**Visit note: remote-controlled tracked carrier for a hire fleet**

The customer hires machines to landscapers and builders. Users now barrow soil, slabs and plants through side gates. He wants an electric load carrier on two rubber tracks, steered by someone walking beside it. Hirers overload machines, hit kerbs and read no instructions. We expect 300 a year.

Needs:
- Payload 300 kg on a flat loading surface of at least 1,000 x 700 mm, no higher than 500 mm. Nothing may stand above it, because he lashes his own boxes on.
- No wider than 950 mm or longer than 1,250 mm, for gates and his trailer. Mass up to 160 kg with batteries.
- At least 80 mm clear between the tracks. Average ground pressure up to 30 kPa fully loaded, for wet lawns.
- Walking pace: top speed between 2.5 and 4 km/h.
- Fully loaded, it climbs a 10 degree ramp, stays there with the power off, and turns on the spot on grass and on concrete.
- One hour of loaded driving on the level per charge.
- 48 V, with 1,500 W of rated drive power in all, which is his hire class. His chargers give 3 A through a three-pin M12 plug with male pins. His handsets work at 2.4 GHz.
- Emergency stop to EN ISO 13850. It must also stop when the radio is lost.
- Outdoors from -10 to 45 °C, in rain and mud, and hosed down on return.
- His depot has hand tools only. It must be able to change a track or a complete drive, with few kinds of spares.

Works cost: below EUR 3,000.

We have our own machining, fabrication, gear cutting, finishing and electronics assembly. Regular suppliers do castings, forgings, mouldings, extrusions, heat treatment, rubber and catalogue parts.

The designer's answer:

**What the tracks must pull**

1. I allow 155 kg for the carrier, so 455 kg loaded, or 4.46 kN.
   - Rolling on soft ground at 10% takes about 450 N. A 10 degree ramp adds 775 N.
   - The sprocket's pitch radius is 12 x 60 / 2π = 115 mm, so the ramp needs about 70 N m at each sprocket.
   - Turning on the spot at a friction of 0.4 takes 0.4 x 4,460 x 773 / (4 x 680) = 507 N a track. With rolling that is 84 N m a sprocket. At 0.7, on concrete, it is 127 N m.
   - For shock, one roller may carry a whole side: 2.2 kN.

**Steering and stance**

2. Each track has its own 750 W motor. One 1,500 W motor with a differential and steering brakes can't run the tracks in opposite directions, so it can't turn on the spot.

3. The tracks are 150 wide, 680 apart, with 773 mm on the ground. That gives 4,460 / (2 x 773 x 150) = 19 kPa. Tracks 100 wide would give 29 kPa, which 20 kg of overload takes past the limit.
   - The rear rollers stand 385 mm behind the deck's middle. With 300 kg on the deck's rear half, its centre 300 mm above the floor, the ramp brings that load 23 mm behind them: 300 x 0.023 = 7 kg m. The carrier's own weight holds against it with about 155 x 0.265 = 41 kg m, so the front stays down.
   - With the rollers at 265 mm it would be 43 against about 22, and the front would lift.

4. The sprocket sits at the rear, raised to 190 mm. Standing on the ground its centre would be at 138 mm, and the gearbox would then clear the ground by only about 52 mm.

**Forty to one in a case that fits either side**

5. A 3,000 rpm motor needs about 40:1 for walking pace. A worm does that in one stage, but at about 60% efficiency it gives 2.4 x 40 x 0.6 = 58 N m, too little for the ramp. Three spur stages (19:75, 17:53, 17:55) give 39.8:1.
   - Sprocket torque at 93%: 89 N m rated, 141 N m peak.
   - Speed: 75 rpm, or 3.25 km/h.

6. The four shafts lie in one line, so the same drive fits left or right when turned over, with its breather and oil plug swapped. The axle housing has eight threads, four for each side. The depot stocks one drive.

7. At peak torque the last mesh carries 141 / 0.055 = 2.56 kN on a 20 mm face, a contact stress near 1,050 MPa. The gears are therefore case-hardened 16MnCr5.

8. The sprocket is 202 mm outboard of the gearbox's face. A housing carries a 6205 bearing out to within 50 mm of the track's centre. Track pull then bends the 25 mm half shaft by 1.23 kN x 50 mm = 61 N m, or 40 MPa, instead of four times that.

9. Each motor has a 2 N m spring-applied brake, which holds 80 N m at the sprocket without current. The pair gives 160 N m; parking on the ramp needs 89.

**A frame for careless loading**

10. Two 40 x 40 x 3 beams carry the running gear. Four posts lift two 40 x 40 x 2 rails under the load. Half the payload at the middle of one rail's 480 mm span gives 177 N m and 51 MPa. With the whole payload on the deck's rear half, the 400 mm behind the rear post give each rail 214 N m and 62 MPa, so a threefold shock stays below S235's yield. The border tubes are 1.5 mm.

11. A lift-out floor of 5 mm aluminium lies on rails and border, held by four studs through lugs in the corners. It weighs 11.4 kg; 3 mm of steel would weigh 20 and break the mass limit.
   - With all 300 kg on 350 mm of its length between the rails, it sees 129 N m and 88 MPa, or 134 MPa beside the hand hole. It then sags 2.5 mm over the controllers, which end 6 mm below it. At 3 mm it would sag 12 mm there and press on them.
   - Straps pass through twelve slots and round the border tubes. The hand hole leads to isolator and charge socket.

12. The beams are S355. In reverse at peak torque, the idler pushes back with 2 x 1.23 = 2.46 kN, 145 mm outboard of the beam's axis. At a stub-axle hole, without counting the welded-in axle, that gives about 200 MPa. The rear roller stands 235 mm behind the post; 2.2 kN on it gives the beam 517 N m, or about 110 MPa.

**Wheels, lugs and track tension**

13. The rollers are pairs of discs that straddle the track's guide lugs. Sprocket and idler run between the lugs. The rear roller's discs also straddle the sprocket, which keeps the wheelbase short.

14. Each roller turns on two sealed 6204 bearings on a fixed stub axle. With 2.2 kN on it, the 28 mm root sees 2.2 kN x 125 mm = 275 N m, or 128 MPa. At the shoulder the 20 mm seat sees 2.2 kN x 48 mm = 106 N m, or 135 MPa. The nut, at 60 N m, clamps inner rings and spacer, so that they share the bending in turns.

15. An M16 screw pushes the idler's yoke along a slotted fork, 30 mm back and 20 mm forward. Its 157 mm² carries 2.46 kN at 16 MPa. There is no recoil spring; a stone between track and wheel loads the frame directly. How hard is still to be worked out; if beam or fork would bend, a spring must go between screw and yoke, with the axle left free to slide in the fork.

**Power, stopping and leads**

16. Four sealed lead-acid blocks, 12 V 20 Ah, stand low between the beams. Lithium would save well over 10 kg, but the cost limit decides against it.

17. The stop button's two contacts and the power switch are in series ahead of the 24 V converter. Opening any of them drops the contactor and closes both brakes. Releasing the button mustn't restart the drive: the board's program, which is separate work, has to wait until it is armed from the handset.

18. The charge socket lies ahead of the isolator, with its own 4 A fuse. Main leads are 10 mm² behind a 60 A fuse. Each motor's leads run in one sleeve, clipped along the rail. The antenna stands outside the steel control box.

**Making 300 a year**

- Frame: sawn tube and bar with laser-cut plates, MIG welded in a jig and painted.
- Rollers and idlers: sand-cast ductile iron, turned. Sprockets: sand-cast steel with teeth as cast.
- Gear cases and axle housings: sand-cast A356, machined. At 600 of each half a year, a die-casting tool is hard to pay back.
- Gears and layshafts: turned, hobbed, case-hardened and ground. Half shafts: 42CrMo4, turned and ground.
- Tubs, hoods and control box: 1.5 mm sheet, laser-cut and folded.
- Floor: 5 mm aluminium sheet, laser-cut, with its edges chamfered by 1 mm for the straps' sake, and pressed-in studs.
- Bought: tracks, motors with brakes, controllers, batteries, bearings, seals, switchgear and radio.

**Assembly and service**

1. Weld and paint the frame, with the axle seats masked.
2. Build each drive on the bench and fill it with 0.55 l of NLGI 00 grease. Slide it in from the rear, then outward into its plate, and fit four M10 bolts.
3. Fit idlers and front rollers. Each rear roller goes on together with its sprocket.
4. Draw the idlers back, lever the tracks on, and tension to 5 to 10 mm of droop.
5. Fit tubs, switchgear, controllers and leads. Connect the batteries last.
6. Lay the floor on, and fit its four nuts from the sides, over the tracks.

A track change needs spanners, a lever and blocks under the frame. For a drive, the floor, track, rear roller and sprocket come off first, as the motor's leads end under the floor. With the floor out, the hoods lift off without undoing a lead.

**Check against the brief**

The model doesn't yet have the three changes named here, a second stop button, sealed hoods and sealed terminal boxes, and all hold up its release.

- Payload 300 kg: met in rails and floor when spread over them, and in a steady climb also with all of it on the deck's rear half. Weak spot: on the rear tube alone, an estimated 320 kg lifts the front on the level, and 150 kg on the ramp. The length limit leaves too little to hold 300 kg there on the ramp. With the load on the rear half, a hard start uphill or a hard stop while backing down may also lift the front. To be tested. This stays open: the customer has to be asked whether a lower load limit, marked at the rear, will do, or else a longer machine.
- Flat surface 1,100 x 800 at 455 mm, nothing above it: met. Weak spot: slabs dropped on the floor may dent it, and when a load covers the hand hole, isolator and charge socket can be reached only from behind, at arm's length.
- Width 843 mm over the idler axles: met. Length about 1,241 mm with the tracks fully tightened: met, with 9 mm to spare.
- Mass: estimated at 155 kg, of which the parts make 153, and leads and grease 2. That leaves 5 kg, and the second stop button and the hoods' seals come on top. To be weighed.
- Clearance 92 mm under the battery studs: met.
- Average ground pressure 19 kPa: met.
- Speed 3.25 km/h: met.
- Ramp: 70 of 89 N m to climb, 89 of 160 to hold: met.
- Turning: within the rating on grass, but only just, at 84 of 89 N m. On concrete it needs 127 N m, within the 141 peak, so for short turns only. Very grippy ground may stall it. To be tested. If it stalls on concrete, the gear ratio must rise, for which the speed leaves room.
- One hour: 450 N x 0.9 m/s at 74% efficiency is about 550 W, or 11 A from 20 Ah. To be tested, also cold.
- 48 V, 2 x 750 W, charger plug and 2.4 GHz: met.
- Stop and radio loss: the circuit is there, but the board's program is separate work. To be tested. EN ISO 13850 isn't shown: it asks for at least PL c, which has to be calculated for button, contactor and brakes. The only stop button on the machine is at the front. A second must go at the rear, its contacts in series with the first's. Its box, and a way for its lead that leaves the drives free to slide out, have to be worked out.
- -10 to 45 °C, rain and hosing: to be tested. Hosing isn't met yet: the hoods overlap their tubs but don't seal against a jet. The folded corners of tubs and hoods must be closed, and each hood needs a seal that also rings its lead slots, and a jet-proof vent for gas, as there are batteries under both. How the seal gets past the tongues that carry the leads has to be worked out. The terminal boxes under the floor are open where the leads enter, and must give way to sealed ones.
- Depot work with hand tools, one drive for both sides: met. Weak spot: tensioning by torque can bend a beam, so the droop must be measured.
- Cost: not costed, so the EUR 3,000 isn't shown; parts and work have to be priced before release. Lead-acid blocks, sawn tube, sand castings and the common drive serve it.

design.py (build123d, millimetres) builds the pieces and their assembly, and ends with product, the parts list, where each made piece names the folder of its shop programs. Its other words: bodies: what moves as one, the first standing still; joins: how the copies of a body hold; joints: a tree, each at 0 in the pose drawn; flexible: thin and springy; stops: copies that meet at the end of a range; couples: gears, screws, belts and cables; followers: pushed along until they touch; rolls: how it runs on the floor; cables: drawn only; order: each copy with the way it comes from, and how far; show: about six seconds of the product at work; along: threaded on before the wire is fixed; pushed: stays until it is moved on; in_place: wound, tied or threaded where it sits; carries: the load of its use; yearly: how many are made in a year; spec: the ratings, loads, sizes and flows of such a product; drives: what moves each axis; tools: tool points with their payload; tolerances: datums, sizes and fits that matter, by piece. Part 1 of 4:

FILE: design.py
"""Remote-controlled tracked transport chassis: a flat deck on two rubber tracks, each with its own gear motor."""
import math

from build123d import *

# x runs forward to the idlers, y to the left. A size that ends in _Y is a distance from the middle plane.

SIDES = (1, -1)  # left, right
UP = (Align.CENTER, Align.CENTER, Align.MIN)
DOWN = (Align.CENTER, Align.CENTER, Align.MAX)
EDGE = 0.5  # lead-in on seats and bores
DRAFT = 2  # of the castings
CAST_EDGE, CAST_ROUND = 1, 1.5  # chamfer where a turned face meets the cast skin, and radius of an edge that stays as cast
BRUSHED_EDGE = 0.3  # break on the cut edges of what is too large to tumble

# ---------------------------------------------------------------- frame
TUBE = 40
DECK_WALL, BORDER_WALL, DECK_CORNER = 2, 1.5, 4  # the rails and posts carry the load, the border only its overhang
BEAM_WALL, BEAM_CORNER = 3, 5
DECK_L, DECK_W, DECK_TOP = 1100, 800, 450
LOAD_T, LOAD_EDGE, LOAD_CORNER, LOAD_LUG = 5, 1, 8, 30  # the floor on the deck, its edges eased for the straps, and the lugs that hold it
LOAD_STUDS = [(way * (DECK_L / 2 - TUBE - LOAD_LUG / 2), s * (DECK_W / 2 - TUBE - LOAD_LUG / 2)) for s in SIDES for way in SIDES]
STRAP_L, STRAP_W, STRAP_IN, STRAP_X, STRAP_Y = 60, 20, 12, (-375, -125, 125, 375), 290  # slots just inside the border tubes
HAND_AT, HAND_L, HAND_W = (-180, -45), 120, 150  # a hand reaches isolator and charge socket through the floor
DECK_Z = DECK_TOP - TUBE / 2
RAIL_Y, RAIL_L = 195, DECK_L - 2 * TUBE
RAIL_FACE_Y, BEAM_FACE_Y = RAIL_Y - TUBE / 2, RAIL_Y + TUBE / 2
POST_X = (-150, 330)
BEAM_Z, BEAM_FROM, BEAM_TO = 115, -600, 360
BEAM_TOP = BEAM_Z + TUBE / 2
POST_L = DECK_TOP - TUBE - BEAM_TOP
CROSS_L = 2 * RAIL_FACE_Y
VENT_D, VENT_AT = 5, 25  # lets the air out while welding, and water later
TAPPING_D, TAPPING_L, TAPPING_PILOT = 4.8, 13, 3.8
CLIP_X, CLIP_LEGS = (-328, 198), 1.8
CLIPS = {7: (12, 18, 278), 10: (13, 19, 285), 16: (15, 21, 294)}  # P-clips: to the screw, to the legs' end, the liner's arc
HANGER, HANGER_WALL, HANGER_CORNER, HANGER_L, HANGER_TOP = 20, 1.5, 2.5, 120, 426
PLATE_T, CHEEK_T = 8, 6

# ---------------------------------------------------------------- running gear
TRACK_Y, TRACK_W, PITCH, LINKS = 340, 150, 60, 44  # rubber track 150 x 60 x 44
BAND, CORD, TREAD = 14, 7, 16  # the band, its steel cords' depth from the inside, the tread bars
WINDOW_L, WINDOW_W = 34, 22  # for the sprocket's teeth
GUIDE_Y, GUIDE_H = 27, 22  # the lugs pass between the idler's rim and the rollers' discs
TREAD_ROOT, TREAD_TIP, TREAD_SPINE = 32, 10, [(-7, 15), (-7, 32), (0, 48), (0, TRACK_W / 2 - 1)]
SPROCKET_X, SPROCKET_Z, SPROCKET_TEETH = -540, 190, 12
SPROCKET_R = SPROCKET_TEETH * PITCH / math.tau - CORD
TOOTH_H, TOOTH_ROOT, TOOTH_TIP, SPROCKET_W = 13, 28, 14, 18
SPROCKET_HUB_D, SPROCKET_HUB_L, SPROCKET_GRIP_D, SPROCKET_GRIP_L = 50, 46, 45, 10
SPROCKET_RIM_R, SPROCKET_HOLE_D, SPROCKET_HOLE_R, SPROCKET_KEY = 96, 44, 66, "8x7x40"
WEB, WEB_HOLES, CAST_FILLET = 6, 6, 4
ROLLER_X, ROLLER_R = (-385, 0), 85
ROLLER_Z = TREAD + BAND + ROLLER_R
ROLLER_L, HUB_D = 96, 62
WAIST_D, WAIST_L, HUB_END_L = 40, 46, 20  # the hub between the bearings
RIM_EDGE = 1  # chamfer where a rim runs on the rubber
DISC_AT_RIM, DISC_AT_HUB = (38, 42.5), (37.5, 43.5)  # both faces of a disc, from the roller's middle
ROLLER_RIM_R, ROLLER_RIM_W = 80, 10  # the tread round each disc
IDLER_R, IDLER_W, IDLER_L, IDLER_RIM_R, IDLER_HOLE_D, IDLER_HOLE_R = 125, 32, 60, 119, 54, 74  # the rim spans the track's windows
IDLER_Z = TREAD + BAND + IDLER_R
HUB_TIGHT, HUB_PLAY = 0.02, 0.2  # the seats are N7, as the outer rings turn; the second bearing stops on the spacer
HUB_RELIEF_D, ROLLER_RELIEF, IDLER_RELIEF, HUB_LAND_D = 41, 2, 10, 27
BEARINGS = {"6001": (12, 28, 8), "6202": (15, 35, 11), "6003": (17, 35, 10), "6204": (20, 47, 14), "6005": (25, 47, 12), "6205": (25, 52, 15)}
CIRCLIPS = {52: (2, 55, 2.15, 6.7, 4.7, 7.6)}  # DIN 472: ring, groove, slot, lug, back, gap
KEYS = {"5x5x16": (5, 5, 16, 3, 2.3), "6x6x20": (6, 6, 20, 3.5, 2.8), "8x7x25": (8, 7, 25, 4, 3.3), "8x7x40": (8, 7, 40, 4, 3.3)}  # DIN 6885: b, h, l, t1, t2
AXLE_D, HUB_BORE, HUB_BEARING_W = BEARINGS["6204"]
AXLE_SEAT, AXLE_THREAD, AXLE_PITCH = AXLE_D - 0.02, 16, 2  # the inner rings stand still, and slide on
AXLE_END = [(AXLE_THREAD, 2), (13, 3), (AXLE_THREAD, 26)]  # the washer's seat, relief and thread
STUB_D, STUB_FROM_Y, STUB_HOLE = 28, RAIL_FACE_Y - 8, 28.2
STUB_AXLE = [(STUB_D, TRACK_Y - ROLLER_L / 2 - STUB_FROM_Y), (AXLE_SEAT, ROLLER_L - 1), *AXLE_END]
STUB_FILLET, HUB_BEARING_CORNER = 0.8, 1  # at the stub axle's shoulder, under the corner of a 6204's bore
SPACER_D, SPACER_BORE, AXLE_HOLE = 26, 21, 20.3
ROLLER_SPACER_L, IDLER_SPACER_L = (length - 2 * HUB_BEARING_W for length in (ROLLER_L, IDLER_L))


def polar(r, angle, about=(0, 0)):
    return about[0] + r * math.cos(math.radians(angle)), about[1] + r * math.sin(math.radians(angle))


def wraps(idler_x):
    """The track's way round sprocket, rear roller and idler: centre, radius, where it runs on, where it runs off, and the straight that follows."""
    wheels = [((SPROCKET_X, SPROCKET_Z), SPROCKET_R), ((ROLLER_X[0], ROLLER_Z), ROLLER_R), ((idler_x, IDLER_Z), IDLER_R)]
    runs = []
    for (a, ra), (b, rb) in zip(wheels, wheels[1:] + wheels[:1]):
        off = math.atan2(b[1] - a[1], b[0] - a[0]) - math.acos((ra - rb) / math.dist(a, b))
        runs.append((math.degrees(off) % 360, math.sqrt(math.dist(a, b) ** 2 - (ra - rb) ** 2)))
    return [(c, r, runs[k - 1][0], runs[k - 1][0] + (runs[k][0] - runs[k - 1][0]) % 360, runs[k][1]) for k, (c, r) in enumerate(wheels)]


def taut_idler():
    """Where the idler stands when the track's cords are taut."""
    x = DECK_L / 2
    for _ in range(8):
        x += (PITCH * LINKS - sum((r + CORD) * math.radians(off - on) + run for _, r, on, off, run in wraps(x))) / 2
    return x


IDLER_X = round(taut_idler(), 1)
SLACKEN, TIGHTEN, SLOT_W = 30, 20, 20.5  # the idler's travel
YOKE_H, BRIDGE_T, SCREW_SEAT_D, SCREW_SEAT, COLLAR_L = 36, 15, 17, 4, 10
BRIDGE_L = IDLER_L + 2 * COLLAR_L
FORK_H, FORK_PLAY = 60, 0.7  # the play takes the scatter of two sawn, welded and painted parts; the axle's nuts spring the cheeks onto the yoke
FORK_W = BRIDGE_L + 2 * (CHEEK_T + FORK_PLAY)
YOKE_L = IDLER_R + 6 + BRIDGE_T  # from the axle to the bridge's back
IDLER_SEAT_L = BRIDGE_L + 4 * CHEEK_T - 3  # it ends inside the cheeks, so that the nuts clamp cheeks, yoke, inner rings and spacer
IDLER_AXLE = [*AXLE_END[::-1], (AXLE_SEAT, IDLER_SEAT_L), *AXLE_END]
SLOT_WASHER = (17, 40, 6)  # DIN 7349, thick enough to bridge the slot
FORK_L = YOKE_L + SLACKEN + 4  # from the axle to the tension plate
LEDGE_L, LEDGE_H, LEDGE_PLAY = 100, 8, 0.3  # under the yoke's arms: they keep it level while the screw is slack
TENSION_T, TENSION_H, TENSION_SCREW_L = 16, 40, 90
OUTRIGGER_L, STRUT_L = 185, TRACK_Y - FORK_W / 2 - CHEEK_T - BEAM_FACE_Y
WELD_LAND = 6

# ---------------------------------------------------------------- gearbox
TILT = 22.5  # the line of the shafts rises forward from the sprocket
STAGES = [(0.8, 19, 75), (1.5, 17, 53), (2, 17, 55)]  # module, pinion, wheel; from the motor to the sprocket
BACKLASH = 0.08  # of a module, on each gear
RATIO, EFFICIENCY = math.prod(wheel / pinion for _, pinion, wheel in STAGES), 0.93
MOTOR_RATED, MOTOR_PEAK, MOTOR_RPM = 2.4, 3.8, 3000  # N m
SECOND_U, FIRST_U, MOTOR_U = (sum(m * (a + b) / 2 for m, a, b in STAGES[k:]) for k in (2, 1, 0))  # along that line
SEAM_Y, CASE_WALL, RIM_H = 100, 5, 16
INNER_DEEP, INNER_TALL, OUTER_DEEP, OUTER_TALL = 30, 50, 22, 38
ROOM_R, CASE_R, RIM_R = (66, 24), (72, 30), (74, 32)  # at the output and at the motor
BOSS_R, SPOT_D, SCREW_SEAT_Z = 8, 12, 14
CASE_SCREWS = [*(polar(79, a) for a in (80, 125, 180, -125, -80)), (SECOND_U, 63), (SECOND_U, -63)]
MOTOR_SCREWS = [(-35, 50), (-35, -50), (28, 28), (28, -28)]  # from the motor's axis
DOWELS, DOWEL_D, DOWEL_L = [polar(76, 152), (MOTOR_U + 34, 0)], 6, 16
DOWEL_SLOT, DOWEL_SLOT_DEEP = 7, 10  # the inner case takes the second dowel in a slot
PLUG_U, PLUG_V, PLUG_Z, PLUG_D, PLUG_SPOT_D, PLUG_PAD = 42, 68, 14, 10, 16, 24  # DIN 908 M10 x 1
RIBS, RIB_W, RIB_H, RIB_R = (60, 120, 180, 240, 300), 6, 8, 62
PRY_D, PRY_V, PRY_DEEP = 18, 76, 2.5  # two notches in the seam take a lever when the case is opened
END_PLAY, OUTPUT_FLOAT, RELIEF = 0.4, 2, 1.5  # the nose bearing locates the half shaft, and its other bearing floats
LENGTH_BAND = 0.05  # plus or minus, on the lengths that set a layshaft's end play
INNER_SEATS = [(0, "6005"), (SECOND_U, "6202"), (FIRST_U, "6001")]
OUTER_SEATS = INNER_SEATS[1:]
SEAT_WALL, AXLE_PAD_R, MOTOR_PAD_R = 7, 52, 26
MOTOR_PILOT, MOTOR_PILOT_L, AXLE_PILOT, AXLE_PILOT_L = 36, 9, 56, 9
PILOT_PLAY = 0.04
O_RING_CORD, O_RING_Z, O_RING_DEEP, O_RING_SLOT = 2, -4.5, 1.6, 2.7  # on both pilots, squeezed 20%
HOUSING_SCREWS, HOUSING_SPOT_D, HOUSING_SPOT = [polar(40, a) for a in (45, 135, 225, 315)], 15, 6
FACE_Y = SEAM_Y + OUTER_TALL
TIGHT = 0.01  # m5 under the inner rings; the outer rings slide into H7 seats
FIRST_SHAFT = [(12 + TIGHT, 8), (16, 8), (STAGES[1][0] * (STAGES[1][1] + 2), 16), (20, 8), (14, 19), (12 + TIGHT, 9)]  # diameter and length of each step
SECOND_SHAFT = [(15 + TIGHT, 12), (18, 22), (26, 2), (STAGES[2][0] * (STAGES[2][1] + 2), 24), (21, 3), (15 + TIGHT, 11)]
HALF_SHAFT = [(25 + TIGHT, 59), (32, 166), (25, 79)]  # it passes through the seal from inside
FIRST_FROM_Y, SECOND_FROM_Y, HALF_FROM_Y = (SEAM_Y - INNER_DEEP - BEARINGS[name][2] for name in ("6001", "6202", "6005"))
WHEELS = [(10, 24, 19, 14, "5x5x16"), (14, 32, 22, 18, "6x6x20"), (20, 40, 28, 25, "8x7x25")]  # face, hub, length, bore, key
LIGHT_HOLES, LIGHT_D, LIGHT_R, HUB_FILLET = 6, 20, 36, 1
SLEEVE_D, SLEEVE_BORE, SLEEVE_L = 32, 25.2, 19
END_BOLT, END_BOLT_L, END_THREAD, END_DRILL = 12, 30, 26, 32
END_WASHER_D, END_WASHER_BORE, END_WASHER_T = 38, 13, 10
HOUSING_D, HOUSING_CORE, HOUSING_L = 62, 44, 170  # axle housing, from the gearbox's face
INNER_FLANGE_D, INNER_FLANGE_T, OUTER_FLANGE_D, OUTER_FLANGE_T = 100, 14, 104, 16
WELD_CHAMFER = 2  # the outer flange clears a 4 mm fillet between plate and beam
FLANGE_Z = BEAM_FACE_Y - FACE_Y
MOUNT_R, MOUNT_HOLE, MOUNT_PILOT, MOUNT_SLOT = 43, 11, 62.4, 32
MOUNT_BOLTS = [polar(MOUNT_R, a) for a in (45, 135, 225, 315)]
MOUNT_THREADS = [polar(MOUNT_R, TILT + 45 * k) for k in range(8)]  # four for the left side, four for the right
SEAL_D, SEAL_BORE, SEAL_W = HALF_SHAFT[1][0], 47, 7
PLATE_HALF, PLATE_FOOT, PLATE_TOE = 55, BEAM_Z - 9 - SPROCKET_Z, 100  # gearbox plate, from the sprocket's axis
GUSSET_X, GUSSET_W, GUSSET_H = 66, 34, 62

# ---------------------------------------------------------------- motor
MOTOR_R, MOTOR_RIB_R, MOTOR_RIBS, MOTOR_BORE_R = 66, 72, 48, 61.5
SHIELD_L, SHELL_L, COVER_L = 14, 58, 19
TIE_R, TIE_ANGLES, LUG_R = 72.5, range(30, 360, 60), 6.5
STACK_FROM, STACK_L, ROTOR_R, AIR_GAP = 24, 34, 35, 0.6
MOTOR_SHAFT, MOTOR_BEARING_D, MOTOR_BEARING_W = BEARINGS["6003"]  # bearing and seal pass over the pinion, which is cut in the shaft's end
MOTOR_BEARING_Z = (3, 64)
MOTOR_SEAL_BORE, MOTOR_SEAL_Z = 28, SEAL_W + 1 - MOTOR_PILOT_L  # a lip seal 17 x 28 x 7 in the spigot keeps the gears' grease out of motor and brake
PINION_FROM, PINION_L = -38, 14
OUTLET_R, OUTLET_Z = 84, 66
BRAKE_Z, BRAKE_D, BRAKE_L, BRAKE_PCD, BRAKE_SLEEVE = 78, 76, 37, 66, 7  # spring-applied brake, 2 N m, sunk into the cover
BRAKE_FLANGE, BRAKE_DISC, BRAKE_PLATE, BRAKE_GAP, BRAKE_RELEASE = 5, 5.5, 4, 0.15, 4
BRAKE_BORE, BRAKE_KEY, BRAKE_HUB, BRAKE_HUB_L = 10, 3, 18, 14
CAP_R, CAP_L, CAP_WALL, CAP_LEAD_Z = 42, 40, 1.5, 104  # keeps mud off the brake

# ---------------------------------------------------------------- boxes and electrics
SHEET, SHEET_PLAY = 1.5, 1  # bent over a radius of one thickness; the play takes the scatter of two folded and painted pans, whose tall walls spring together under the screws
BAR_W, BAR_T, BAR_HOLE, BAR_Y = 30, 6, 6.5, (25, -70)
BAR_L, BAR_X = POST_X[1] - POST_X[0] - TUBE, sum(POST_X) / 2
FLOOR_Z, TUB_H, HOOD_TOP, HOOD_H, HOOD_SCREW_Z = 107, 120, 298, 87, 219  # a hood this shallow lifts clear below the controllers
SWITCH_BOX, BATTERY_BOX = (-54, -10, 120, 226), (138, -27, 242, 192)  # middle, length and width of each tub
SWITCH_STUDS, BATTERY_STUDS = (-36,), (58, 218)  # their x
BLOCK_W, BLOCK_L, BLOCK_H, POLE_Y, POLE_H = 77, 181, 170, 72, 6  # 12 V 20 Ah
POLE_RECESS_L, POLE_RECESS = 30, 8  # the poles lie below the block's top
POLE_D, POLE_SCREW_H, POLE_BOOT_D, POLE_BOOT_H, POLE_BOOT_L = 12, 7, 18, 16.5, 20  # a rubber boot covers each pole with its screw and lug
BLOCK_X, BLOCK_Y = (-37, 61, 138, 215), BATTERY_BOX[1]
BLOCK_Z = FLOOR_Z + SHEET
LINK_Z, LINK_Y, RETURN_Y = 283, BLOCK_Y - POLE_Y, 20  # leads between the boxes
TONGUE_W, TONGUE_TOP, LEAD_SLOT, LEAD_SLOT_TOP = 30, 295, 18, 292  # they pass through tongues on the tubs, which close the hoods' slots
LEAD_WAY_L, LEAD_WAY_CORNER = 100, 8
FOAM_T, FOAM_W, FOAM_L, FOAM_CORNER = 20, 30, (70, 225), 5  # squeezed 2 mm by the hoods
SIDE_PAD_T, SIDE_PAD_W, SIDE_PAD_L, SIDE_PAD_Z = 4, 60, 170, 150  # they just fill the gap round the blocks
DIVIDER_X, DIVIDER_Y, DIVIDER_Z, DIVIDER_H = -79, 67.5, 160, 110
FUSE_AT, FUSE_EARS, FUSE_STUDS, FUSE_Z, EAR_T = (-38, 258), 29, 15, 12, 4  # y and z on the divider, above the tub's rim
SMALL_UNIT, SMALL_UNIT_Z, CHARGE_FUSE_Y, CONTROL_FUSE_Y, PRECHARGE_Y = (26, 12, 20), 216, -20, 18, 48  # on the divider
CONTACTOR_AT, CONTACTOR_H, CONTACTOR_EARS, CONTACTOR_STUDS = (-95.5, 30), 58, 33, 12
MINUS_AT, MINUS_H, MINUS_EARS, MINUS_STUD = (-62, 84.5), 38, 14, 16
ISOLATOR_AT, CHARGE_AT = (-68, 182), (-22, 152)  # y and z on the rear wall
OUTLETS_Y, OUTLETS_Z = 88, (123, 149, 175)  # control cable, minus, plus
GROMMET_HOLE, GROMMET_BORE, GLAND_HOLE, M22_HOLE, M16_HOLE, ANTENNA_HOLE, WEEP_HOLE = 12, 8, 12.2, 22.3, 16.2, 6.5, 2
MAIN, TAIL, PHASE, LOOM, SIGNAL, CORE = 6.5, 5, 4, 7, 4.5, 2  # leads of 10, 6 and 4 mm2; 5 x 0.75 mm2; 6 cores, screened; 0.75 mm2
CLINCH_HOLE, STUD_HOLE, STANDOFF_HOLE, M5_HOLE, FLOOR_HOLE = 6.4, 5, 4.2, 5.5, 5.6
CONTROLLER_X, CONTROLLER_L, CONTROLLER_T, CONTROLLER_H, CONTROLLER_Z = 341, 164, 44, 88, 398
CONTROLLER_EAR, CONTROLLER_END, BOOT_AT, BOOT_BEND, BOOT_END = 92, 2, (8, 24), 12, 56
CLAMP_SCREWS, CLAMP_SCREW_PITCH = 3, 60  # in the upper wall, for the bar that presses the MOSFETs on it
TERMINAL_X, TERMINAL_Z, TERMINAL_W, TERMINAL_H, TERMINAL_T, TERMINAL_PITCH = 314, 389, 44, 96, 26, 18
TAPE_W, TAPE_L, TAPE_T = 40, 60, 1  # under each terminal box
CONTROL_X, CONTROL_Z, CONTROL_W, CONTROL_H, CONTROL_D = 480, 346, 128, 96, 48  # its depth brings the stop button out past the deck's front
GASKET_T, GASKET_SEAT, GASKET_W = 3, 2, 7  # closed-cell foam, squeezed by a third on the box's rim
PANEL_Z, PANEL_SKIRT, PANEL_PLAY, PANEL_SCREW_Y, PANEL_SCREW_Z = CONTROL_D + GASKET_SEAT + SHEET, 17, 0.5, 30, 40.5
STOP_AT, POWER_AT, ANTENNA_AT = (-46, -30), (46, -30), (-13, -26)
SMA_D, SMA_PITCH, SMA_FLATS, SMA_HEX, SMA_OUT, SMA_TAIL, SMA_FERRULE = 6.35, 0.7, 8, 2, 6.5, 10, 3.2  # SMA bulkhead jack, 1/4-36 UNS; its reach either side of the panel's face
ANTENNA_D, ANTENNA_TIP_D, ANTENNA_L, ANTENNA_GRIP, ANTENNA_BORE_L = 10, 7, 23, 8, 5  # it screws onto the jack, wholly outside the steel box
INLET_PITCH, INLET_Z, WEEP_AT = 26, 25, (50, 10)  # three glands and a weep hole in the box's underside
BOARD_L, BOARD_W, BOARD_T, BOARD_CORNER, BOARD_AT, STANDOFF_H = 108, 60, 1.6, 2, 12, 6
BOARD_HOLES, BOARD_HOLE = [(x, y) for x in (-50, 50) for y in (-26, 26)], 3.2
PLUG_PITCH = 2.5  # JST XH, with 2, 3, 5 and 6 poles, so that no lead fits another kind's header
BOARD_PLUGS = {"supply": (47, -13), "coil": (0, -24), "receiver": (-43, -13), "left": (INLET_PITCH, -24), "right": (-INLET_PITCH, -24)}
LAMP_AT, PIPE_D, PIPE_HOLE = (-12, 24), 3, 3.2  # the board's lamp, and its light pipe to the panel
CONVERTER, RECEIVER, CONVERTER_AT, RECEIVER_AT = (63, 18, 32), (40, 14, 26), (24, 23), (-36, 24)  # inside the panel
PIPE_AT = (LAMP_AT[0], LAMP_AT[1] + BOARD_AT)
RAIL_HOLES = (*CLIP_X, CONTROLLER_X - CONTROLLER_EAR, CONTROLLER_X + CONTROLLER_EAR)


def wall_holes(box, flipped, holes):
    """Holes given as (wall, place along it, height, diameter) in the product, as the tub or the hood has them."""
    x, y, way = box[0], box[1], -1 if flipped else 1
    return [(wall, way * (along - y) if "x" in wall else along - x, HOOD_TOP - z if flipped else z - FLOOR_Z, d) for wall, along, z, d in holes]


def hood_screws(box, studs, flipped, d):
    return wall_holes(box, flipped, [(wall, x, HOOD_SCREW_Z, d) for wall in ("+y", "-y") for x in studs])


def floor_holes(box, points, d):
    return [("base", x - box[0], y - box[1], d) for x, y in points]


def cover_size(length, width, height, play=SHEET_PLAY):
    return length + 2 * (SHEET + play), width + 2 * (SHEET + play), height


def link_holes(box, wall):
    return wall_holes(box, False, [(wall, y, LINK_Z, GROMMET_HOLE) for y in (LINK_Y, RETURN_Y)])


SWITCH_SCREWS = [*((CONTACTOR_AT[0], CONTACTOR_AT[1] + s * CONTACTOR_EARS) for s in SIDES), *((MINUS_AT[0] + s * MINUS_EARS, MINUS_AT[1]) for s in SIDES)]
PANEL_SCREWS = [(wall, s * PANEL_SCREW_Y) for wall in ("+x", "-x") for s in SIDES]
PANS = {  # outside length, width and height; holes
    "switch tub": ((*SWITCH_BOX[2:], TUB_H), hood_screws(SWITCH_BOX, SWITCH_STUDS, False, CLINCH_HOLE) + link_holes(SWITCH_BOX, "+x")
                   + floor_holes(SWITCH_BOX, [(x, y) for x in SWITCH_STUDS for y in BAR_Y], STUD_HOLE) + floor_holes(SWITCH_BOX, SWITCH_SCREWS, FLOOR_HOLE)
                   + wall_holes(SWITCH_BOX, False, [("-x", *ISOLATOR_AT, M22_HOLE), ("-x", *CHARGE_AT, M16_HOLE), *(("+x", OUTLETS_Y, z, GLAND_HOLE) for z in OUTLETS_Z)])),
    "battery tub": ((*BATTERY_BOX[2:], TUB_H), hood_screws(BATTERY_BOX, BATTERY_STUDS, False, CLINCH_HOLE) + link_holes(BATTERY_BOX, "-x")
                    + floor_holes(BATTERY_BOX, [(x, y) for x in BATTERY_STUDS for y in BAR_Y], STUD_HOLE)),
    "switch hood": (cover_size(*SWITCH_BOX[2:], HOOD_H), hood_screws(SWITCH_BOX, SWITCH_STUDS, True, M5_HOLE)),
    "battery hood": (cover_size(*BATTERY_BOX[2:], HOOD_H), hood_screws(BATTERY_BOX, BATTERY_STUDS, True, M5_HOLE)),
    # The corners of the control box and of its panel are welded shut before painting; they are drawn as folded
    "control box": ((CONTROL_W, CONTROL_H, CONTROL_D), [*(("base", x, y + BOARD_AT, STANDOFF_HOLE) for x, y in BOARD_HOLES), *((*at, PANEL_SCREW_Z, CLINCH_HOLE) for at in PANEL_SCREWS),
                                                        *(("-y", k * INLET_PITCH, INLET_Z, GLAND_HOLE) for k in (-1, 0, 1)), ("-y", *WEEP_AT, WEEP_HOLE)]),
    "control panel": (cover_size(CONTROL_W, CONTROL_H, PANEL_SKIRT, PANEL_PLAY), [*(("base", x, -y, d) for (x, y), d in ((STOP_AT, M16_HOLE), (POWER_AT, M16_HOLE), (ANTENNA_AT, ANTENNA_HOLE), (PIPE_AT, PIPE_HOLE))),
                                                                      *((*at, PANEL_Z - PANEL_SCREW_Z, M5_HOLE) for at in PANEL_SCREWS)]),
}
LEAD_WAYS = {f"{name} {part}": wall_holes(box, part == "hood", [(wall, y, top - LEAD_WAY_L / 2, width) for y in (LINK_Y, RETURN_Y)])  # a tub's tongues, a hood's slots
             for name, box, wall in (("switch", SWITCH_BOX, "+x"), ("battery", BATTERY_BOX, "-x")) for part, top, width in (("tub", TONGUE_TOP, TONGUE_W), ("hood", LEAD_SLOT_TOP, LEAD_SLOT))}
CORNER_GAP, EAR_FROM = 0.2, 1  # at a pan's corners
BRUSHED_PANS = ("switch tub", "battery tub", "switch hood", "battery hood")  # the other two are tumbled


# ================================================================ sketches that several pieces use
def section(points, rounded=(), radius=CAST_FILLET):
    """Half a round piece's section through (radius, z), with a radius at the points whose numbers are given."""
    with BuildSketch(Plane.XZ) as sketch:
        Polygon(*points, align=None)
        if rounded:
            fillet([v for v in sketch.vertices() if any(math.dist((v.X, v.Y), points[k]) < 1e-4 for k in rounded)], radius)
    return sketch.sketch


def shaft_outline(steps, stock=None):
    """(radius, z) along a stepped shaft, with a chamfer on each step that stands proud, and grinding stock by the step's number."""
    points, z = [], 0
    for k, (d, length) in enumerate(steps):
        before, after = steps[k - 1][0] if k else 0, steps[k + 1][0] if k + 1 < len(steps) else 0
        more = (stock or {}).get(k, 0)
        d, lead = d + 2 * more, 1.5 if (d, length) == AXLE_END[-1] else EDGE + more
        points += [(d / 2 - lead, z), (d / 2, z + lead)] if before < d else [(d / 2, z)]
        z += length
        points += [(d / 2, z - lead), (d / 2 - lead, z)] if after < d else [(d / 2, z)]
    return [p for k, p in enumerate(points) if not k or p != points[k - 1]]


def shaft_section(steps):
    return section([(0, 0), *shaft_outline(steps), (0, start(steps, len(steps)))])


def start(steps, k):
    """Where step k of a shaft begins."""
    return sum(length for _, length in steps[:k])


def tube_section(size, wall, corner, plane=Plane.YZ):
    with BuildSketch(plane) as sketch:
        RectangleRounded(size, size, corner)
        RectangleRounded(size - 2 * wall, size - 2 * wall, corner - wall, mode=Mode.SUBTRACT)
    return sketch.sketch


def gear_outline(module, teeth, z=0):
    """Involute teeth of 20 degrees, the first on +x."""
    pitch_r = module * teeth / 2
    base, tip, root = pitch_r * math.cos(math.radians(20)), pitch_r + module, pitch_r - 1.25 * module
    roll = lambda r: math.degrees(math.tan(math.acos(min(base / r, 1))) - math.acos(min(base / r, 1)))
    half = lambda r: math.degrees(module * (math.pi / 2 - BACKLASH) / 2 / pitch_r) + roll(pitch_r) - roll(r)
    form = root + 0.35 * module
    radii = [form + (tip - form) * k / 5 for k in range(6)]
    foot = half(form) + math.degrees(0.3 * module / root)  # where the root's radius runs out
    edges = []
    for k in range(teeth):
        a = 360 * k / teeth
        at = lambda r, turn: (*polar(r, a + turn), z)
        for way in SIDES:
            edges.append(Edge.make_spline([at(r, way * half(r)) for r in radii]))
            edges.append(Edge.make_three_point_arc(at(form, way * half(form)), at(root + 0.1 * module, way * (0.7 * half(form) + 0.3 * foot)), at(root, way * foot)))
        edges.append(Edge.make_three_point_arc(at(tip, -half(tip)), at(tip, 0), at(tip, half(tip))))
        edges.append(Edge.make_three_point_arc(at(root, foot), at(root, 180 / teeth), at(root, 360 / teeth - foot)))
    return Face(Wire(edges))


def keyway(d, z, key):
    """A closed keyway's floor on a shaft of diameter d, on its +x side."""
    b, _, length, deep, _ = KEYS[key]
    with BuildSketch(Plane((d / 2 - deep, 0, z), x_dir=(0, 0, 1), z_dir=(1, 0, 0))) as sketch:
        SlotOverall(length, b)
    return sketch.sketch


def hub_bore(length, relief):
    """(radius, z) through a roller's or an idler's hub: from each end a seat for a 6204 and a relief, and between them a land that centres the spacer."""
    end, r = length / 2, (HUB_BORE - HUB_TIGHT) / 2
    half = lambda seat: [(HUB_LAND_D / 2, seat - relief), (HUB_RELIEF_D / 2, seat - relief), (HUB_RELIEF_D / 2, seat), (r, seat), (r, end - EDGE), (r + EDGE, end)]
    return [*((x, -z) for x, z in half(end - HUB_BEARING_W)[::-1]), *half(end - HUB_BEARING_W - HUB_PLAY)]


def bore_section(points):
    return section([(0, points[0][1]), *points, (0, points[-1][1])])


def plain_bore(d, z0, z1):
    return [(d / 2 + EDGE, z0), (d / 2, z0 + EDGE), (d / 2, z1 - EDGE), (d / 2 + EDGE, z1)]


def lobes(radii, z=0):
    """The gear case's outline: two circles and their tangents."""
    big, small = radii
    lean = math.degrees(math.acos((big - small) / MOTOR_U))
    with BuildSketch(Plane.XY.offset(z)) as sketch:
        with BuildLine():
            CenterArc((0, 0), big, lean, 360 - 2 * lean)
            CenterArc((MOTOR_U, 0), small, -lean, 2 * lean)
            for way in SIDES:
                Line(polar(big, way * lean), polar(small, way * lean, (MOTOR_U, 0)))
        make_face()
    return sketch.sketch


def corners(sketch):
    """The vertices at which an outline kinks."""
    def way(edge, v):
        return edge.tangent_at(0 if (edge @ 0 - Vector(v)).length < 1e-4 else 1)
    meet = lambda v: [e for e in sketch.edges() if min((e @ t - Vector(v)).length for t in (0, 1)) < 1e-4]
    return [v for v in sketch.vertices() if len(pair := meet(v)) == 2 and abs(way(pair[0], v).dot(way(pair[1], v))) < 0.99]


# ================================================================ frame
def deck_tube(length):
    """Mitred at both ends; the long side is +y."""
    with BuildPart() as tube:
        extrude(tube_section(TUBE, BORDER_WALL, DECK_CORNER), amount=length / 2, both=True)
        for way in SIDES:
            split(bisect_by=Plane((way * length / 2, TUBE / 2, 0), z_dir=(way, -1, 0)), keep=Keep.BOTTOM)
        with Locations((0, 0, -TUBE / 2)):
            Cylinder(VENT_D / 2, 4 * BORDER_WALL, mode=Mode.SUBTRACT)
    return tube.part


def make_deck_side():
    return deck_tube(DECK_L)


def make_deck_end():
    return deck_tube(DECK_W)


def cut_tube(length, wall, corner, holes=(), d=VENT_D, through=False):
    """Square ends; holes through the -y wall, or through both."""
    with BuildPart() as tube:
        extrude(tube_section(TUBE, wall, corner), amount=length / 2, both=True)
        for x in holes:
            with Locations((x, -TUBE / 2, 0)):
                Cylinder(d / 2, 3 * TUBE if through else 4 * wall, rotation=(90, 0, 0), mode=Mode.SUBTRACT)
    return tube.part


def make_inner_rail():
    with BuildPart() as rail:
        add(cut_tube(RAIL_L, DECK_WALL, DECK_CORNER, RAIL_HOLES, TAPPING_PILOT))
        chamfer([edge for end in rail.faces().filter_by(Plane.YZ) for edge in end.edges()], BRUSHED_EDGE)
    return rail.part


def make_post():
    return cut_tube(POST_L, DECK_WALL, DECK_CORNER, [VENT_AT - POST_L / 2])


def make_cross_tube():
    """The hole is a vent below, and takes a clip's screw above."""
    return cut_tube(CROSS_L, DECK_WALL, DECK_CORNER, [0], TAPPING_PILOT, True)


def make_outrigger():
    return cut_tube(OUTRIGGER_L, BEAM_WALL, BEAM_CORNER)


def make_strut():
    return cut_tube(STRUT_L, DECK_WALL, DECK_CORNER, [0])


def make_track_beam():
    with BuildPart() as beam:
        extrude(tube_section(TUBE, BEAM_WALL, BEAM_CORNER, Plane.YZ.offset(BEAM_FROM)), amount=BEAM_TO - BEAM_FROM)
        with Locations(*[(x, 0, 0) for x in ROLLER_X]):
            Cylinder(STUB_HOLE / 2, TUBE, rotation=(90, 0, 0), mode=Mode.SUBTRACT)
    return beam.part


def make_hanger():
    with BuildPart() as hanger:
        extrude(tube_section(HANGER, HANGER_WALL, HANGER_CORNER), amount=HANGER_L / 2, both=True)
    return hanger.part


def make_loading_floor():
    """Lifts out once the nuts under its corners are off. Straps pass through the slots and round the border tubes."""
    with BuildPart() as floor:
        with BuildSketch():
            RectangleRounded(DECK_L, DECK_W, LOAD_CORNER)
            with Locations(*[(x, s * (DECK_W / 2 - TUBE - STRAP_IN)) for x in STRAP_X for s in SIDES]):
                SlotOverall(STRAP_L, STRAP_W, mode=Mode.SUBTRACT)
            with Locations(*[(way * (DECK_L / 2 - TUBE - STRAP_IN), s * STRAP_Y) for way in SIDES for s in SIDES]):
                SlotOverall(STRAP_L, STRAP_W, rotation=90, mode=Mode.SUBTRACT)
            with Locations(HAND_AT):
                RectangleRounded(HAND_L, HAND_W, 20, mode=Mode.SUBTRACT)
        extrude(amount=LOAD_T)
        chamfer([edge for face in floor.faces().filter_by(Plane.XY) for edge in face.edges()], LOAD_EDGE)
        with Locations(*LOAD_STUDS):
            Hole(STUD_HOLE / 2)
    return floor.part


def make_floor_lug():
    with BuildPart() as lug:
        Box(LOAD_LUG, LOAD_LUG, PLATE_T)
        Hole(BAR_HOLE / 2)
    return lug.part


def make_battery_bar():
    with BuildPart() as bar:
        Box(BAR_L, BAR_W, BAR_T)
        with Locations(*[(x - BAR_X, 0) for x in SWITCH_STUDS + BATTERY_STUDS]):
            Hole(BAR_HOLE / 2)
    return bar.part


def make_gearbox_plate():
    """Takes the axle housing's nose. The half shaft comes in through the slot from behind."""
    with BuildPart() as plate:
        with BuildSketch() as flat:
            Polygon((-PLATE_HALF, PLATE_FOOT), (PLATE_TOE, PLATE_FOOT), (PLATE_TOE, BEAM_TOP - SPROCKET_Z), (PLATE_HALF, PLATE_HALF), (-PLATE_HALF, PLATE_HALF), align=None)
            fillet(flat.vertices(), 6)
            Circle(MOUNT_PILOT / 2, mode=Mode.SUBTRACT)
            Rectangle(PLATE_HALF, MOUNT_SLOT, align=(Align.MAX, Align.CENTER), mode=Mode.SUBTRACT)
            fillet(corners(flat.sketch_local), 3)
            with Locations(*MOUNT_BOLTS):
                Circle(MOUNT_HOLE / 2, mode=Mode.SUBTRACT)
        extrude(amount=PLATE_T)
    return plate.part


def make_gusset():
    with BuildPart() as gusset:
        with BuildSketch():
            Polygon((0, 0), (GUSSET_W, 0), (GUSSET_W, 8), (8, GUSSET_H), (0, GUSSET_H), align=None)
        extrude(amount=CHEEK_T)
    return gusset.part


def make_fork_cheek():
    """About the idler's axle. The notch sits on the outrigger, and the strut meets the lower lobe."""
    notch, foot, toe = BEAM_TOP - IDLER_Z, BEAM_TOP - TUBE - WELD_LAND - IDLER_Z, POST_X[1] + TUBE / 2 + WELD_LAND - IDLER_X
    back, nose, play = -FORK_L - TENSION_T, TIGHTEN + 10, SLOT_W - AXLE_D
    with BuildPart() as cheek:
        with BuildSketch():
            with BuildLine():
                Polyline((nose, FORK_H / 2), (back, FORK_H / 2), (back, notch), (back + TUBE, notch), (back + TUBE, foot), (toe, foot), (nose, -FORK_H / 2))
                ThreePointArc((nose, -FORK_H / 2), (nose + FORK_H / 2, 0), (nose, FORK_H / 2))
            make_face()
            with Locations(((TIGHTEN - SLACKEN) / 2, 0)):
                SlotCenterToCenter(TIGHTEN + SLACKEN - play, SLOT_W, mode=Mode.SUBTRACT)
        extrude(amount=CHEEK_T)
    return cheek.part


def make_ledge():
    with BuildPart() as ledge:
        Box(LEDGE_L, CHEEK_T, LEDGE_H)
    return ledge.part


def make_tension_plate():
    with BuildPart() as plate:
        with Locations((0, BEAM_TOP - IDLER_Z + TENSION_H / 2)):
            Box(FORK_W, TENSION_H, TENSION_T, align=UP)
        Hole(AXLE_THREAD / 2)
    return plate.part


def make_stub_axle():
    with BuildPart() as axle:
        revolve(shaft_section(STUB_AXLE), Axis.Z)
        at_shoulder = axle.edges().filter_by(GeomType.CIRCLE).filter_by_position(Axis.Z, start(STUB_AXLE, 1) - EDGE / 2, start(STUB_AXLE, 1) + EDGE / 2)
        fillet(at_shoulder.sort_by(SortBy.RADIUS)[0], STUB_FILLET)
    return axle.part


# ================================================================ running gear
def on_track(way):
    """The place on the track's inside so far along its cords from the window that the sprocket's tooth opposite the motor is in."""
    loop = wraps(IDLER_X)
    way = (way + (SPROCKET_R + CORD) * math.radians(180 + TILT - loop[0][2])) % (PITCH * LINKS)
    for centre, r, on, off, run in loop + loop:
        arc = (r + CORD) * math.radians(off - on)
        if way <= arc + run:
            angle = on + math.degrees(min(way, arc) / (r + CORD))
            (x, z), (nx, nz) = polar(max(way - arc, 0), angle + 90, polar(r, angle, centre)), polar(1, angle)
            return Plane((x, 0, z), x_dir=(-nz, 0, nx), z_dir=(nx, 0, nz)).location
        way -= arc + run


def make_track():
    loop = wraps(IDLER_X)
    with BuildPart(mode=Mode.PRIVATE) as bar:  # half-width tread bars, cranked, staggered left and right
        for (x, y), (to_x, to_y) in zip(TREAD_SPINE, TREAD_SPINE[1:]):
            with BuildSketch(Plane((x, y, 0), x_dir=(1, 0, 0), z_dir=(0, -1, 0))):
                Polygon((-TREAD_ROOT / 2, BAND - 3), (TREAD_ROOT / 2, BAND - 3), (TREAD_TIP / 2, BAND + TREAD), (-TREAD_TIP / 2, BAND + TREAD), align=None)
            extrude(amount=math.hypot(to_x - x, to_y - y), dir=(to_x - x, to_y - y, 0))
    with BuildPart(mode=Mode.PRIVATE) as guide:
        for plane, (root, tip), mode in ((Plane.XZ, (24, 12), Mode.ADD), (Plane.YZ, (19, 9), Mode.INTERSECT)):
            with BuildSketch(plane):
                Polygon((-tip / 2, -GUIDE_H), (tip / 2, -GUIDE_H), (root / 2, 3), (-root / 2, 3), align=None)
            extrude(amount=GUIDE_Y, both=True, mode=mode)
    with BuildPart() as track:
        with BuildSketch(Plane.XZ):
            for out, mode in ((BAND, Mode.ADD), (0, Mode.SUBTRACT)):
                with BuildLine():
                    for (centre, r, on, off, run) in loop:
                        CenterArc(centre, r + out, on, off - on)
                        Line(polar(r + out, off, centre), polar(run, off + 90, polar(r + out, off, centre)))
                make_face(mode=mode)
        extrude(amount=TRACK_W / 2, both=True)
        with Locations(*[on_track(k * PITCH) for k in range(LINKS)]):
            Box(WINDOW_L, WINDOW_W, 3 * BAND, mode=Mode.SUBTRACT)
        with Locations(*[on_track((k + 0.25) * PITCH) for k in range(LINKS)]):
            add(bar.part)
        with Locations(*[on_track((k + 0.75) * PITCH) for k in range(LINKS)]):
            add(mirror(bar.part, about=Plane.XZ, mode=Mode.PRIVATE))
        with Locations(*[on_track((k + 0.5) * PITCH) * Pos(0, s * GUIDE_Y) for k in range(LINKS) for s in SIDES]):
            add(guide.part)
        split(bisect_by=Plane.XY)  # the bars lie flat on the ground
    return track.part


def recess(hub_d, hub_l, rim_r, way):
    """The hollow between a cast wheel's hub and its rim, on one side of the web."""
    top, lean = hub_l / 2, math.tan(math.radians(DRAFT + 1))
    foot, deep = WEB / 2, hub_l / 2 - WEB / 2
    return section([(hub_d / 2, way * top), (hub_d / 2 + lean * deep, way * foot), (rim_r, way * foot), (rim_r + lean * deep, way * top)], (1, 2))


def web_hole(d):
    with BuildPart() as hole:
        revolve(section([(0, -WEB), (d / 2 + 1, -WEB), (d / 2, 0), (d / 2 + 1, WEB), (0, WEB)]), Axis.Z)
    return hole.part


def sprocket_casting(stock=0):
    length = SPROCKET_HUB_L + 2 * stock
    with BuildPart() as casting:
        with BuildSketch() as toothed:
            Circle(SPROCKET_R)
            with PolarLocations(SPROCKET_R, SPROCKET_TEETH):
                Polygon((-4, -TOOTH_ROOT / 2 - 2), (TOOTH_H, -TOOTH_TIP / 2), (TOOTH_H, TOOTH_TIP / 2), (-4, TOOTH_ROOT / 2 + 2), align=None)
            fillet(corners(toothed.sketch_local), CAST_FILLET)
        extrude(amount=SPROCKET_W / 2, taper=DRAFT)
        mirror(about=Plane.XY)
        Cylinder(SPROCKET_HUB_D / 2 + 10, length)
        for way in SIDES:
            revolve(recess(SPROCKET_HUB_D, length, SPROCKET_RIM_R, way), Axis.Z, mode=Mode.SUBTRACT)
        with PolarLocations(SPROCKET_HOLE_R, WEB_HOLES, start_angle=30):
            add(web_hole(SPROCKET_HOLE_D), mode=Mode.SUBTRACT)
    return casting.part


def make_sprocket():
    d, end = HALF_SHAFT[-1][0], SPROCKET_HUB_L / 2
    b, _, _, _, deep = KEYS[SPROCKET_KEY]
    with BuildPart() as sprocket:
        add(sprocket_casting())
        revolve(section([(SPROCKET_GRIP_D / 2, -end), (SPROCKET_HUB_D, -end), (SPROCKET_HUB_D, SPROCKET_GRIP_L - end), (SPROCKET_GRIP_D / 2, SPROCKET_GRIP_L - end)]), Axis.Z, mode=Mode.SUBTRACT)
        revolve(bore_section(plain_bore(d, -end, end)), Axis.Z, mode=Mode.SUBTRACT)
        Box(d / 2 + deep, b, SPROCKET_HUB_L, align=(Align.MIN, Align.CENTER, Align.CENTER), mode=Mode.SUBTRACT)
    return sprocket.part


def idler_casting(stock=0):
    length, r = IDLER_L + 2 * stock, IDLER_R + stock
    lean = IDLER_W / 2 * math.tan(math.radians(DRAFT)) if stock else 0
    with BuildPart() as casting:
        revolve(section([(0, -IDLER_W / 2), (r, -IDLER_W / 2), *([(r + lean, 0)] if stock else []), (r, IDLER_W / 2), (0, IDLER_W / 2)]), Axis.Z)
        Cylinder(HUB_D / 2 + 10, length)
        for way in SIDES:
            revolve(recess(HUB_D, length, IDLER_RIM_R, way), Axis.Z, mode=Mode.SUBTRACT)
        with PolarLocations(IDLER_HOLE_R, WEB_HOLES):
            add(web_hole(IDLER_HOLE_D), mode=Mode.SUBTRACT)
    return casting.part


def rim_edges(wheel, r):
    return [edge for edge in wheel.edges().filter_by(GeomType.CIRCLE).sort_by(Axis.Z) if abs(edge.radius - r) < 1e-3]


def hub_ends(wheel):
    """The two faced ends of a cast wheel's hub, before it is bored."""
    return [face for face in wheel.faces().filter_by(Plane.XY) if not face.inner_wires()]


def make_idler():
    with BuildPart() as idler:
        add(idler_casting())
        chamfer(rim_edges(idler, IDLER_R), RIM_EDGE)
        revolve(bore_section(hub_bore(IDLER_L, IDLER_RELIEF)), Axis.Z, mode=Mode.SUBTRACT)
    return idler.part


def roller_casting(stock=0):
    r, hub, end, tread = ROLLER_R + stock, HUB_D / 2, ROLLER_L / 2 + stock, DISC_AT_RIM[0] + ROLLER_RIM_W
    lean = ROLLER_RIM_W * math.tan(math.radians(DRAFT))
    half = [(WAIST_D / 2, WAIST_L / 2), (hub, ROLLER_L / 2 - HUB_END_L), (hub, DISC_AT_HUB[0]), (r, DISC_AT_RIM[0]), (r - lean * bool(stock), tread),
            (ROLLER_RIM_R, tread), (ROLLER_RIM_R - lean, DISC_AT_RIM[1]), (hub + lean, DISC_AT_HUB[1]), (hub, end), (0, end)]
    rounded = [n for k in (0, 1, 2, 6, 7) for n in (len(half) - 1 - k, len(half) + k)]
    with BuildPart() as casting:
        revolve(section([*((x, -z) for x, z in half[::-1]), *half], rounded, 2.4), Axis.Z)
        fillet(rim_edges(casting, ROLLER_RIM_R), CAST_ROUND)
    return casting.part


def make_roller():
    with BuildPart() as roller:
        add(roller_casting())
        chamfer(rim_edges(roller, ROLLER_R), RIM_EDGE)
        chamfer([end.outer_wire().edge() for end in hub_ends(roller)], CAST_EDGE)
        revolve(bore_section(hub_bore(ROLLER_L, ROLLER_RELIEF)), Axis.Z, mode=Mode.SUBTRACT)
    return roller.part


def spacer(d, bore, length):
    with BuildPart() as ring:
        revolve(section([*shaft_outline([(d, length)]), *plain_bore(bore, 0, length)[::-1]]), Axis.Z)
    return ring.part


def make_roller_spacer():
    return spacer(SPACER_D, SPACER_BORE, ROLLER_SPACER_L)


def make_idler_spacer():
    return spacer(SPACER_D, SPACER_BORE, IDLER_SPACER_L)


def make_idler_collar():
    return spacer(SPACER_D, SPACER_BORE, COLLAR_L)


def make_shaft_sleeve():
    return spacer(SLEEVE_D, SLEEVE_BORE, SLEEVE_L)


def make_end_washer():
    return spacer(END_WASHER_D, END_WASHER_BORE, END_WASHER_T)


def make_idler_axle():
    with BuildPart() as axle:
        revolve(shaft_section(IDLER_AXLE), Axis.Z)
    return axle.part


def make_yoke_arm():
    with BuildPart() as arm:
        with BuildSketch():
            Rectangle(YOKE_L, YOKE_H, align=(Align.MAX, Align.CENTER))
            Circle(YOKE_H / 2)
            Circle(AXLE_HOLE / 2, mode=Mode.SUBTRACT)
        extrude(amount=CHEEK_T)
    return arm.part


def make_yoke_bridge():
    """The tension screw's tip sits in the seat."""
    with BuildPart() as bridge:
        Box(BRIDGE_L, YOKE_H - 1, BRIDGE_T, align=DOWN)
        Cylinder(SCREW_SEAT_D / 2, SCREW_SEAT, align=DOWN, mode=Mode.SUBTRACT)
    return bridge.part


# ================================================================ gearbox
def motor_screws():
    return [(MOTOR_U + u, v) for u, v in MOTOR_SCREWS]


def dowels(hand):
    return [(u, hand * v) for u, v in DOWELS]


def case_room(deep):
    with BuildPart() as room:
        extrude(lobes(ROOM_R), amount=deep, taper=DRAFT)
        fillet(room.faces().sort_by(Axis.Z)[-1].edges(), CAST_FILLET)
    return room.part

def case_casting(inner, stock=0):
    """Half a gear case as cast, with its seam on z = 0."""
    deep, tall = (INNER_DEEP, INNER_TALL) if inner else (OUTER_DEEP, OUTER_TALL)
    back = deep + CASE_WALL
    pads = [(u, BEARINGS[name][1] / 2 + SEAT_WALL) for u, name in (INNER_SEATS if inner else OUTER_SEATS)] + ([] if inner else [(0, AXLE_PAD_R)])
    with BuildSketch() as ears:
        for u, v in motor_screws():
            root = (u + 5, v / 2) if u < MOTOR_U else (MOTOR_U + (u - MOTOR_U) / 2, v / 2)
            SlotCenterPoint(((u + root[0]) / 2, (v + root[1]) / 2), (u, v), 2 * BOSS_R - 1)
    with BuildSketch() as rim:
        add(lobes(RIM_R))
        add(offset(ears.sketch, 1, mode=Mode.PRIVATE))
        with Locations(*CASE_SCREWS):
            Circle(BOSS_R + 0.5)
        with Locations(*dowels(-1 if inner else 1)):
            Circle(BOSS_R - 1)
        with Locations((PLUG_U, 0)):
            RectangleRounded(PLUG_PAD + 2, 2 * PLUG_V + 5, 4)
        offset(amount=3)
        offset(amount=-3)  # a radius in each inside corner
    with BuildPart() as casting:
        extrude(lobes(CASE_R), amount=back, taper=DRAFT)
        fillet(casting.faces().sort_by(Axis.Z)[-1].edges(), CAST_FILLET + 3)
        with BuildSketch(Plane.XY.offset(deep)):
            for u, r in pads:
                with Locations((u, 0)):
                    Circle(r + 1)
            with Locations((FIRST_U / 2, 0)):
                Rectangle(FIRST_U, 2 * RIB_W)
            offset(amount=3)
            offset(amount=-3)
        extrude(amount=tall - deep + stock, taper=DRAFT)
        fillet(casting.faces().filter_by_position(Axis.Z, back - EDGE, back + EDGE).filter_by(Plane.XY)[0].inner_wires()[0].edges(), 2.5)
        extrude(rim.sketch, amount=RIM_H, taper=DRAFT)
        if inner:
            with BuildSketch():
                with Locations((PLUG_U, 0)):
                    RectangleRounded(PLUG_PAD, 2 * PLUG_V + 4, 3)
            extrude(amount=2 * PLUG_Z - 2, taper=DRAFT)
            with BuildSketch(Plane.XY.offset(deep)):
                for angle in RIBS:
                    SlotCenterPoint(polar(RIB_R * 0.7, angle), polar(RIB_R - RIB_W, angle), RIB_W + 1)
            extrude(amount=CASE_WALL + RIB_H, taper=DRAFT + 1)
        else:
            with BuildSketch(Plane.XY.offset(RIM_H)):
                with Locations((MOTOR_U, 0)):
                    Circle(MOTOR_PAD_R + 1)
            extrude(amount=tall - RIM_H + stock, taper=DRAFT)
            extrude(ears.sketch, amount=tall + stock, taper=DRAFT)
        add(case_room(deep), mode=Mode.SUBTRACT)
    return casting.part


def seat_steps(inner):
    """Place, diameter and depth from the seam of each bearing's seat, and of the relief behind its inner ring."""
    steps = []
    for u, name in INNER_SEATS if inner else OUTER_SEATS:
        bore, outside, width = BEARINGS[name]
        deep = width + (INNER_DEEP + OUTPUT_FLOAT * (u == 0) if inner else OUTER_DEEP + END_PLAY)
        steps.append((u, outside, deep, round(outside - 0.3 * (outside - bore)), deep + RELIEF))
    return steps


def seat_cutter(floor, d, deep, relief_d, relief_deep):
    with BuildPart() as cutter:
        revolve(bore_section([(d / 2 + 2 * EDGE, floor - EDGE), (d / 2, floor + EDGE), (d / 2, deep), (relief_d / 2, deep), (relief_d / 2, relief_deep)]), Axis.Z)
    return cutter.part


def make_inner_case():
    with BuildPart() as case:
        add(case_casting(True))
        for u, *sizes in seat_steps(True):
            with Locations((u, 0)):
                add(seat_cutter(INNER_DEEP, *sizes), mode=Mode.SUBTRACT)
        with Locations(*[(u, v, SCREW_SEAT_Z) for u, v in CASE_SCREWS + motor_screws()]):
            Cylinder(SPOT_D / 2, INNER_TALL, align=UP, mode=Mode.SUBTRACT)
            Hole(3.3)
        with Locations(*dowels(-1)):
            Cylinder(DOWEL_D / 2, RIM_H + 8, align=UP, mode=Mode.SUBTRACT)
        with BuildSketch():
            with Locations(DOWELS[1]):
                SlotOverall(DOWEL_SLOT, DOWEL_D)
        extrude(amount=DOWEL_SLOT_DEEP, mode=Mode.SUBTRACT)
        with Locations(*[(PLUG_U, way * PRY_V) for way in SIDES]):
            Cylinder(PRY_D / 2, PRY_DEEP, align=UP, mode=Mode.SUBTRACT)
        for way in SIDES:  # filler and breather above, drain below
            with Locations(Plane((PLUG_U, way * PLUG_V, PLUG_Z), z_dir=(0, way, 0))):
                Cylinder(PLUG_SPOT_D / 2, 5, align=UP, mode=Mode.SUBTRACT)
                Cylinder(PLUG_D / 2, 16, align=DOWN, mode=Mode.SUBTRACT)
    return case.part


def make_outer_case():
    with BuildPart() as case:
        add(case_casting(False))
        for u, *sizes in seat_steps(False):
            with Locations((u, 0)):
                add(seat_cutter(OUTER_DEEP, *sizes), mode=Mode.SUBTRACT)
        for u, d in ((0, AXLE_PILOT), (MOTOR_U, MOTOR_PILOT)):
            with Locations((u, 0, OUTER_DEEP - 2)):
                Cylinder(d / 2, OUTER_TALL, align=UP, mode=Mode.SUBTRACT)
            with Locations((u, 0, OUTER_TALL - 2 * EDGE)):
                Cone(d / 2, d / 2 + 2 * EDGE, 2 * EDGE, align=UP, mode=Mode.SUBTRACT)
        with Locations(*[(u, v, OUTER_DEEP + HOUSING_SPOT) for u, v in HOUSING_SCREWS]):
            Cylinder(HOUSING_SPOT_D / 2, HOUSING_SPOT + 1, align=DOWN, mode=Mode.SUBTRACT)
            Hole(4.5)
        with Locations(*motor_screws()):
            Hole(3.3)
        with Locations(*CASE_SCREWS):
            Hole(3)
        with Locations(*dowels(1)):
            Cylinder(DOWEL_D / 2, RIM_H + 8, align=UP, mode=Mode.SUBTRACT)
    return case.part


def housing_outline():
    """(radius, z) along the axle housing. The barrel and the flanges' backs stay as cast."""
    r, lean = HOUSING_D / 2, 3
    pilot, inner, outer = (AXLE_PILOT - PILOT_PLAY) / 2, INNER_FLANGE_D / 2, OUTER_FLANGE_D / 2
    return [(pilot - EDGE, -AXLE_PILOT_L), (pilot, EDGE - AXLE_PILOT_L), (pilot, 0), (inner, 0), (inner, INNER_FLANGE_T), (r, INNER_FLANGE_T + lean),
            (r, FLANGE_Z - OUTER_FLANGE_T - lean), (outer, FLANGE_Z - OUTER_FLANGE_T), (outer, FLANGE_Z - WELD_CHAMFER), (outer - WELD_CHAMFER, FLANGE_Z),
            (r, FLANGE_Z), (r, HOUSING_L - 2 * EDGE), (r - 2 * EDGE, HOUSING_L)]


def housing_bore():
    _, groove, slot, *_ = CIRCLIPS[52]
    _, d, width = BEARINGS["6205"]
    seat, seal = HALF_FROM_Y + start(HALF_SHAFT, 2) - FACE_Y, SEAL_W + 1 - AXLE_PILOT_L
    ring = seat + width + 0.1
    return [(SEAL_BORE / 2 + EDGE, -AXLE_PILOT_L), (SEAL_BORE / 2, EDGE - AXLE_PILOT_L), (SEAL_BORE / 2, seal), (HOUSING_CORE / 2, seal), (HOUSING_CORE / 2, seat), (d / 2, seat),
            (d / 2, ring), (groove / 2, ring), (groove / 2, ring + slot), (d / 2, ring + slot), (d / 2, HOUSING_L - EDGE), (d / 2 + EDGE, HOUSING_L)]


def o_ring_groove(pilot):
    floor, near, far = pilot / 2 - O_RING_DEEP, O_RING_Z - O_RING_SLOT / 2, O_RING_Z + O_RING_SLOT / 2
    return [((pilot - PILOT_PLAY) / 2, near), (floor, near), (floor, far), ((pilot - PILOT_PLAY) / 2, far)]


def make_axle_housing():
    outline, groove = housing_outline(), o_ring_groove(AXLE_PILOT)
    with BuildPart() as housing:
        revolve(section([*outline[:2], *groove, *outline[2:], *housing_bore()[::-1]], (5 + len(groove), 6 + len(groove))), Axis.Z)
        chamfer([*rim_edges(housing, INNER_FLANGE_D / 2)[:2], rim_edges(housing, OUTER_FLANGE_D / 2)[0]], CAST_EDGE)
        with Locations(*HOUSING_SCREWS):
            Cylinder(4, INNER_FLANGE_T + 4, align=UP, mode=Mode.SUBTRACT)
        with Locations(*[(x, y, FLANGE_Z) for x, y in MOUNT_THREADS]):
            Cylinder(5, OUTER_FLANGE_T + 4, align=DOWN, mode=Mode.SUBTRACT)
    return housing.part
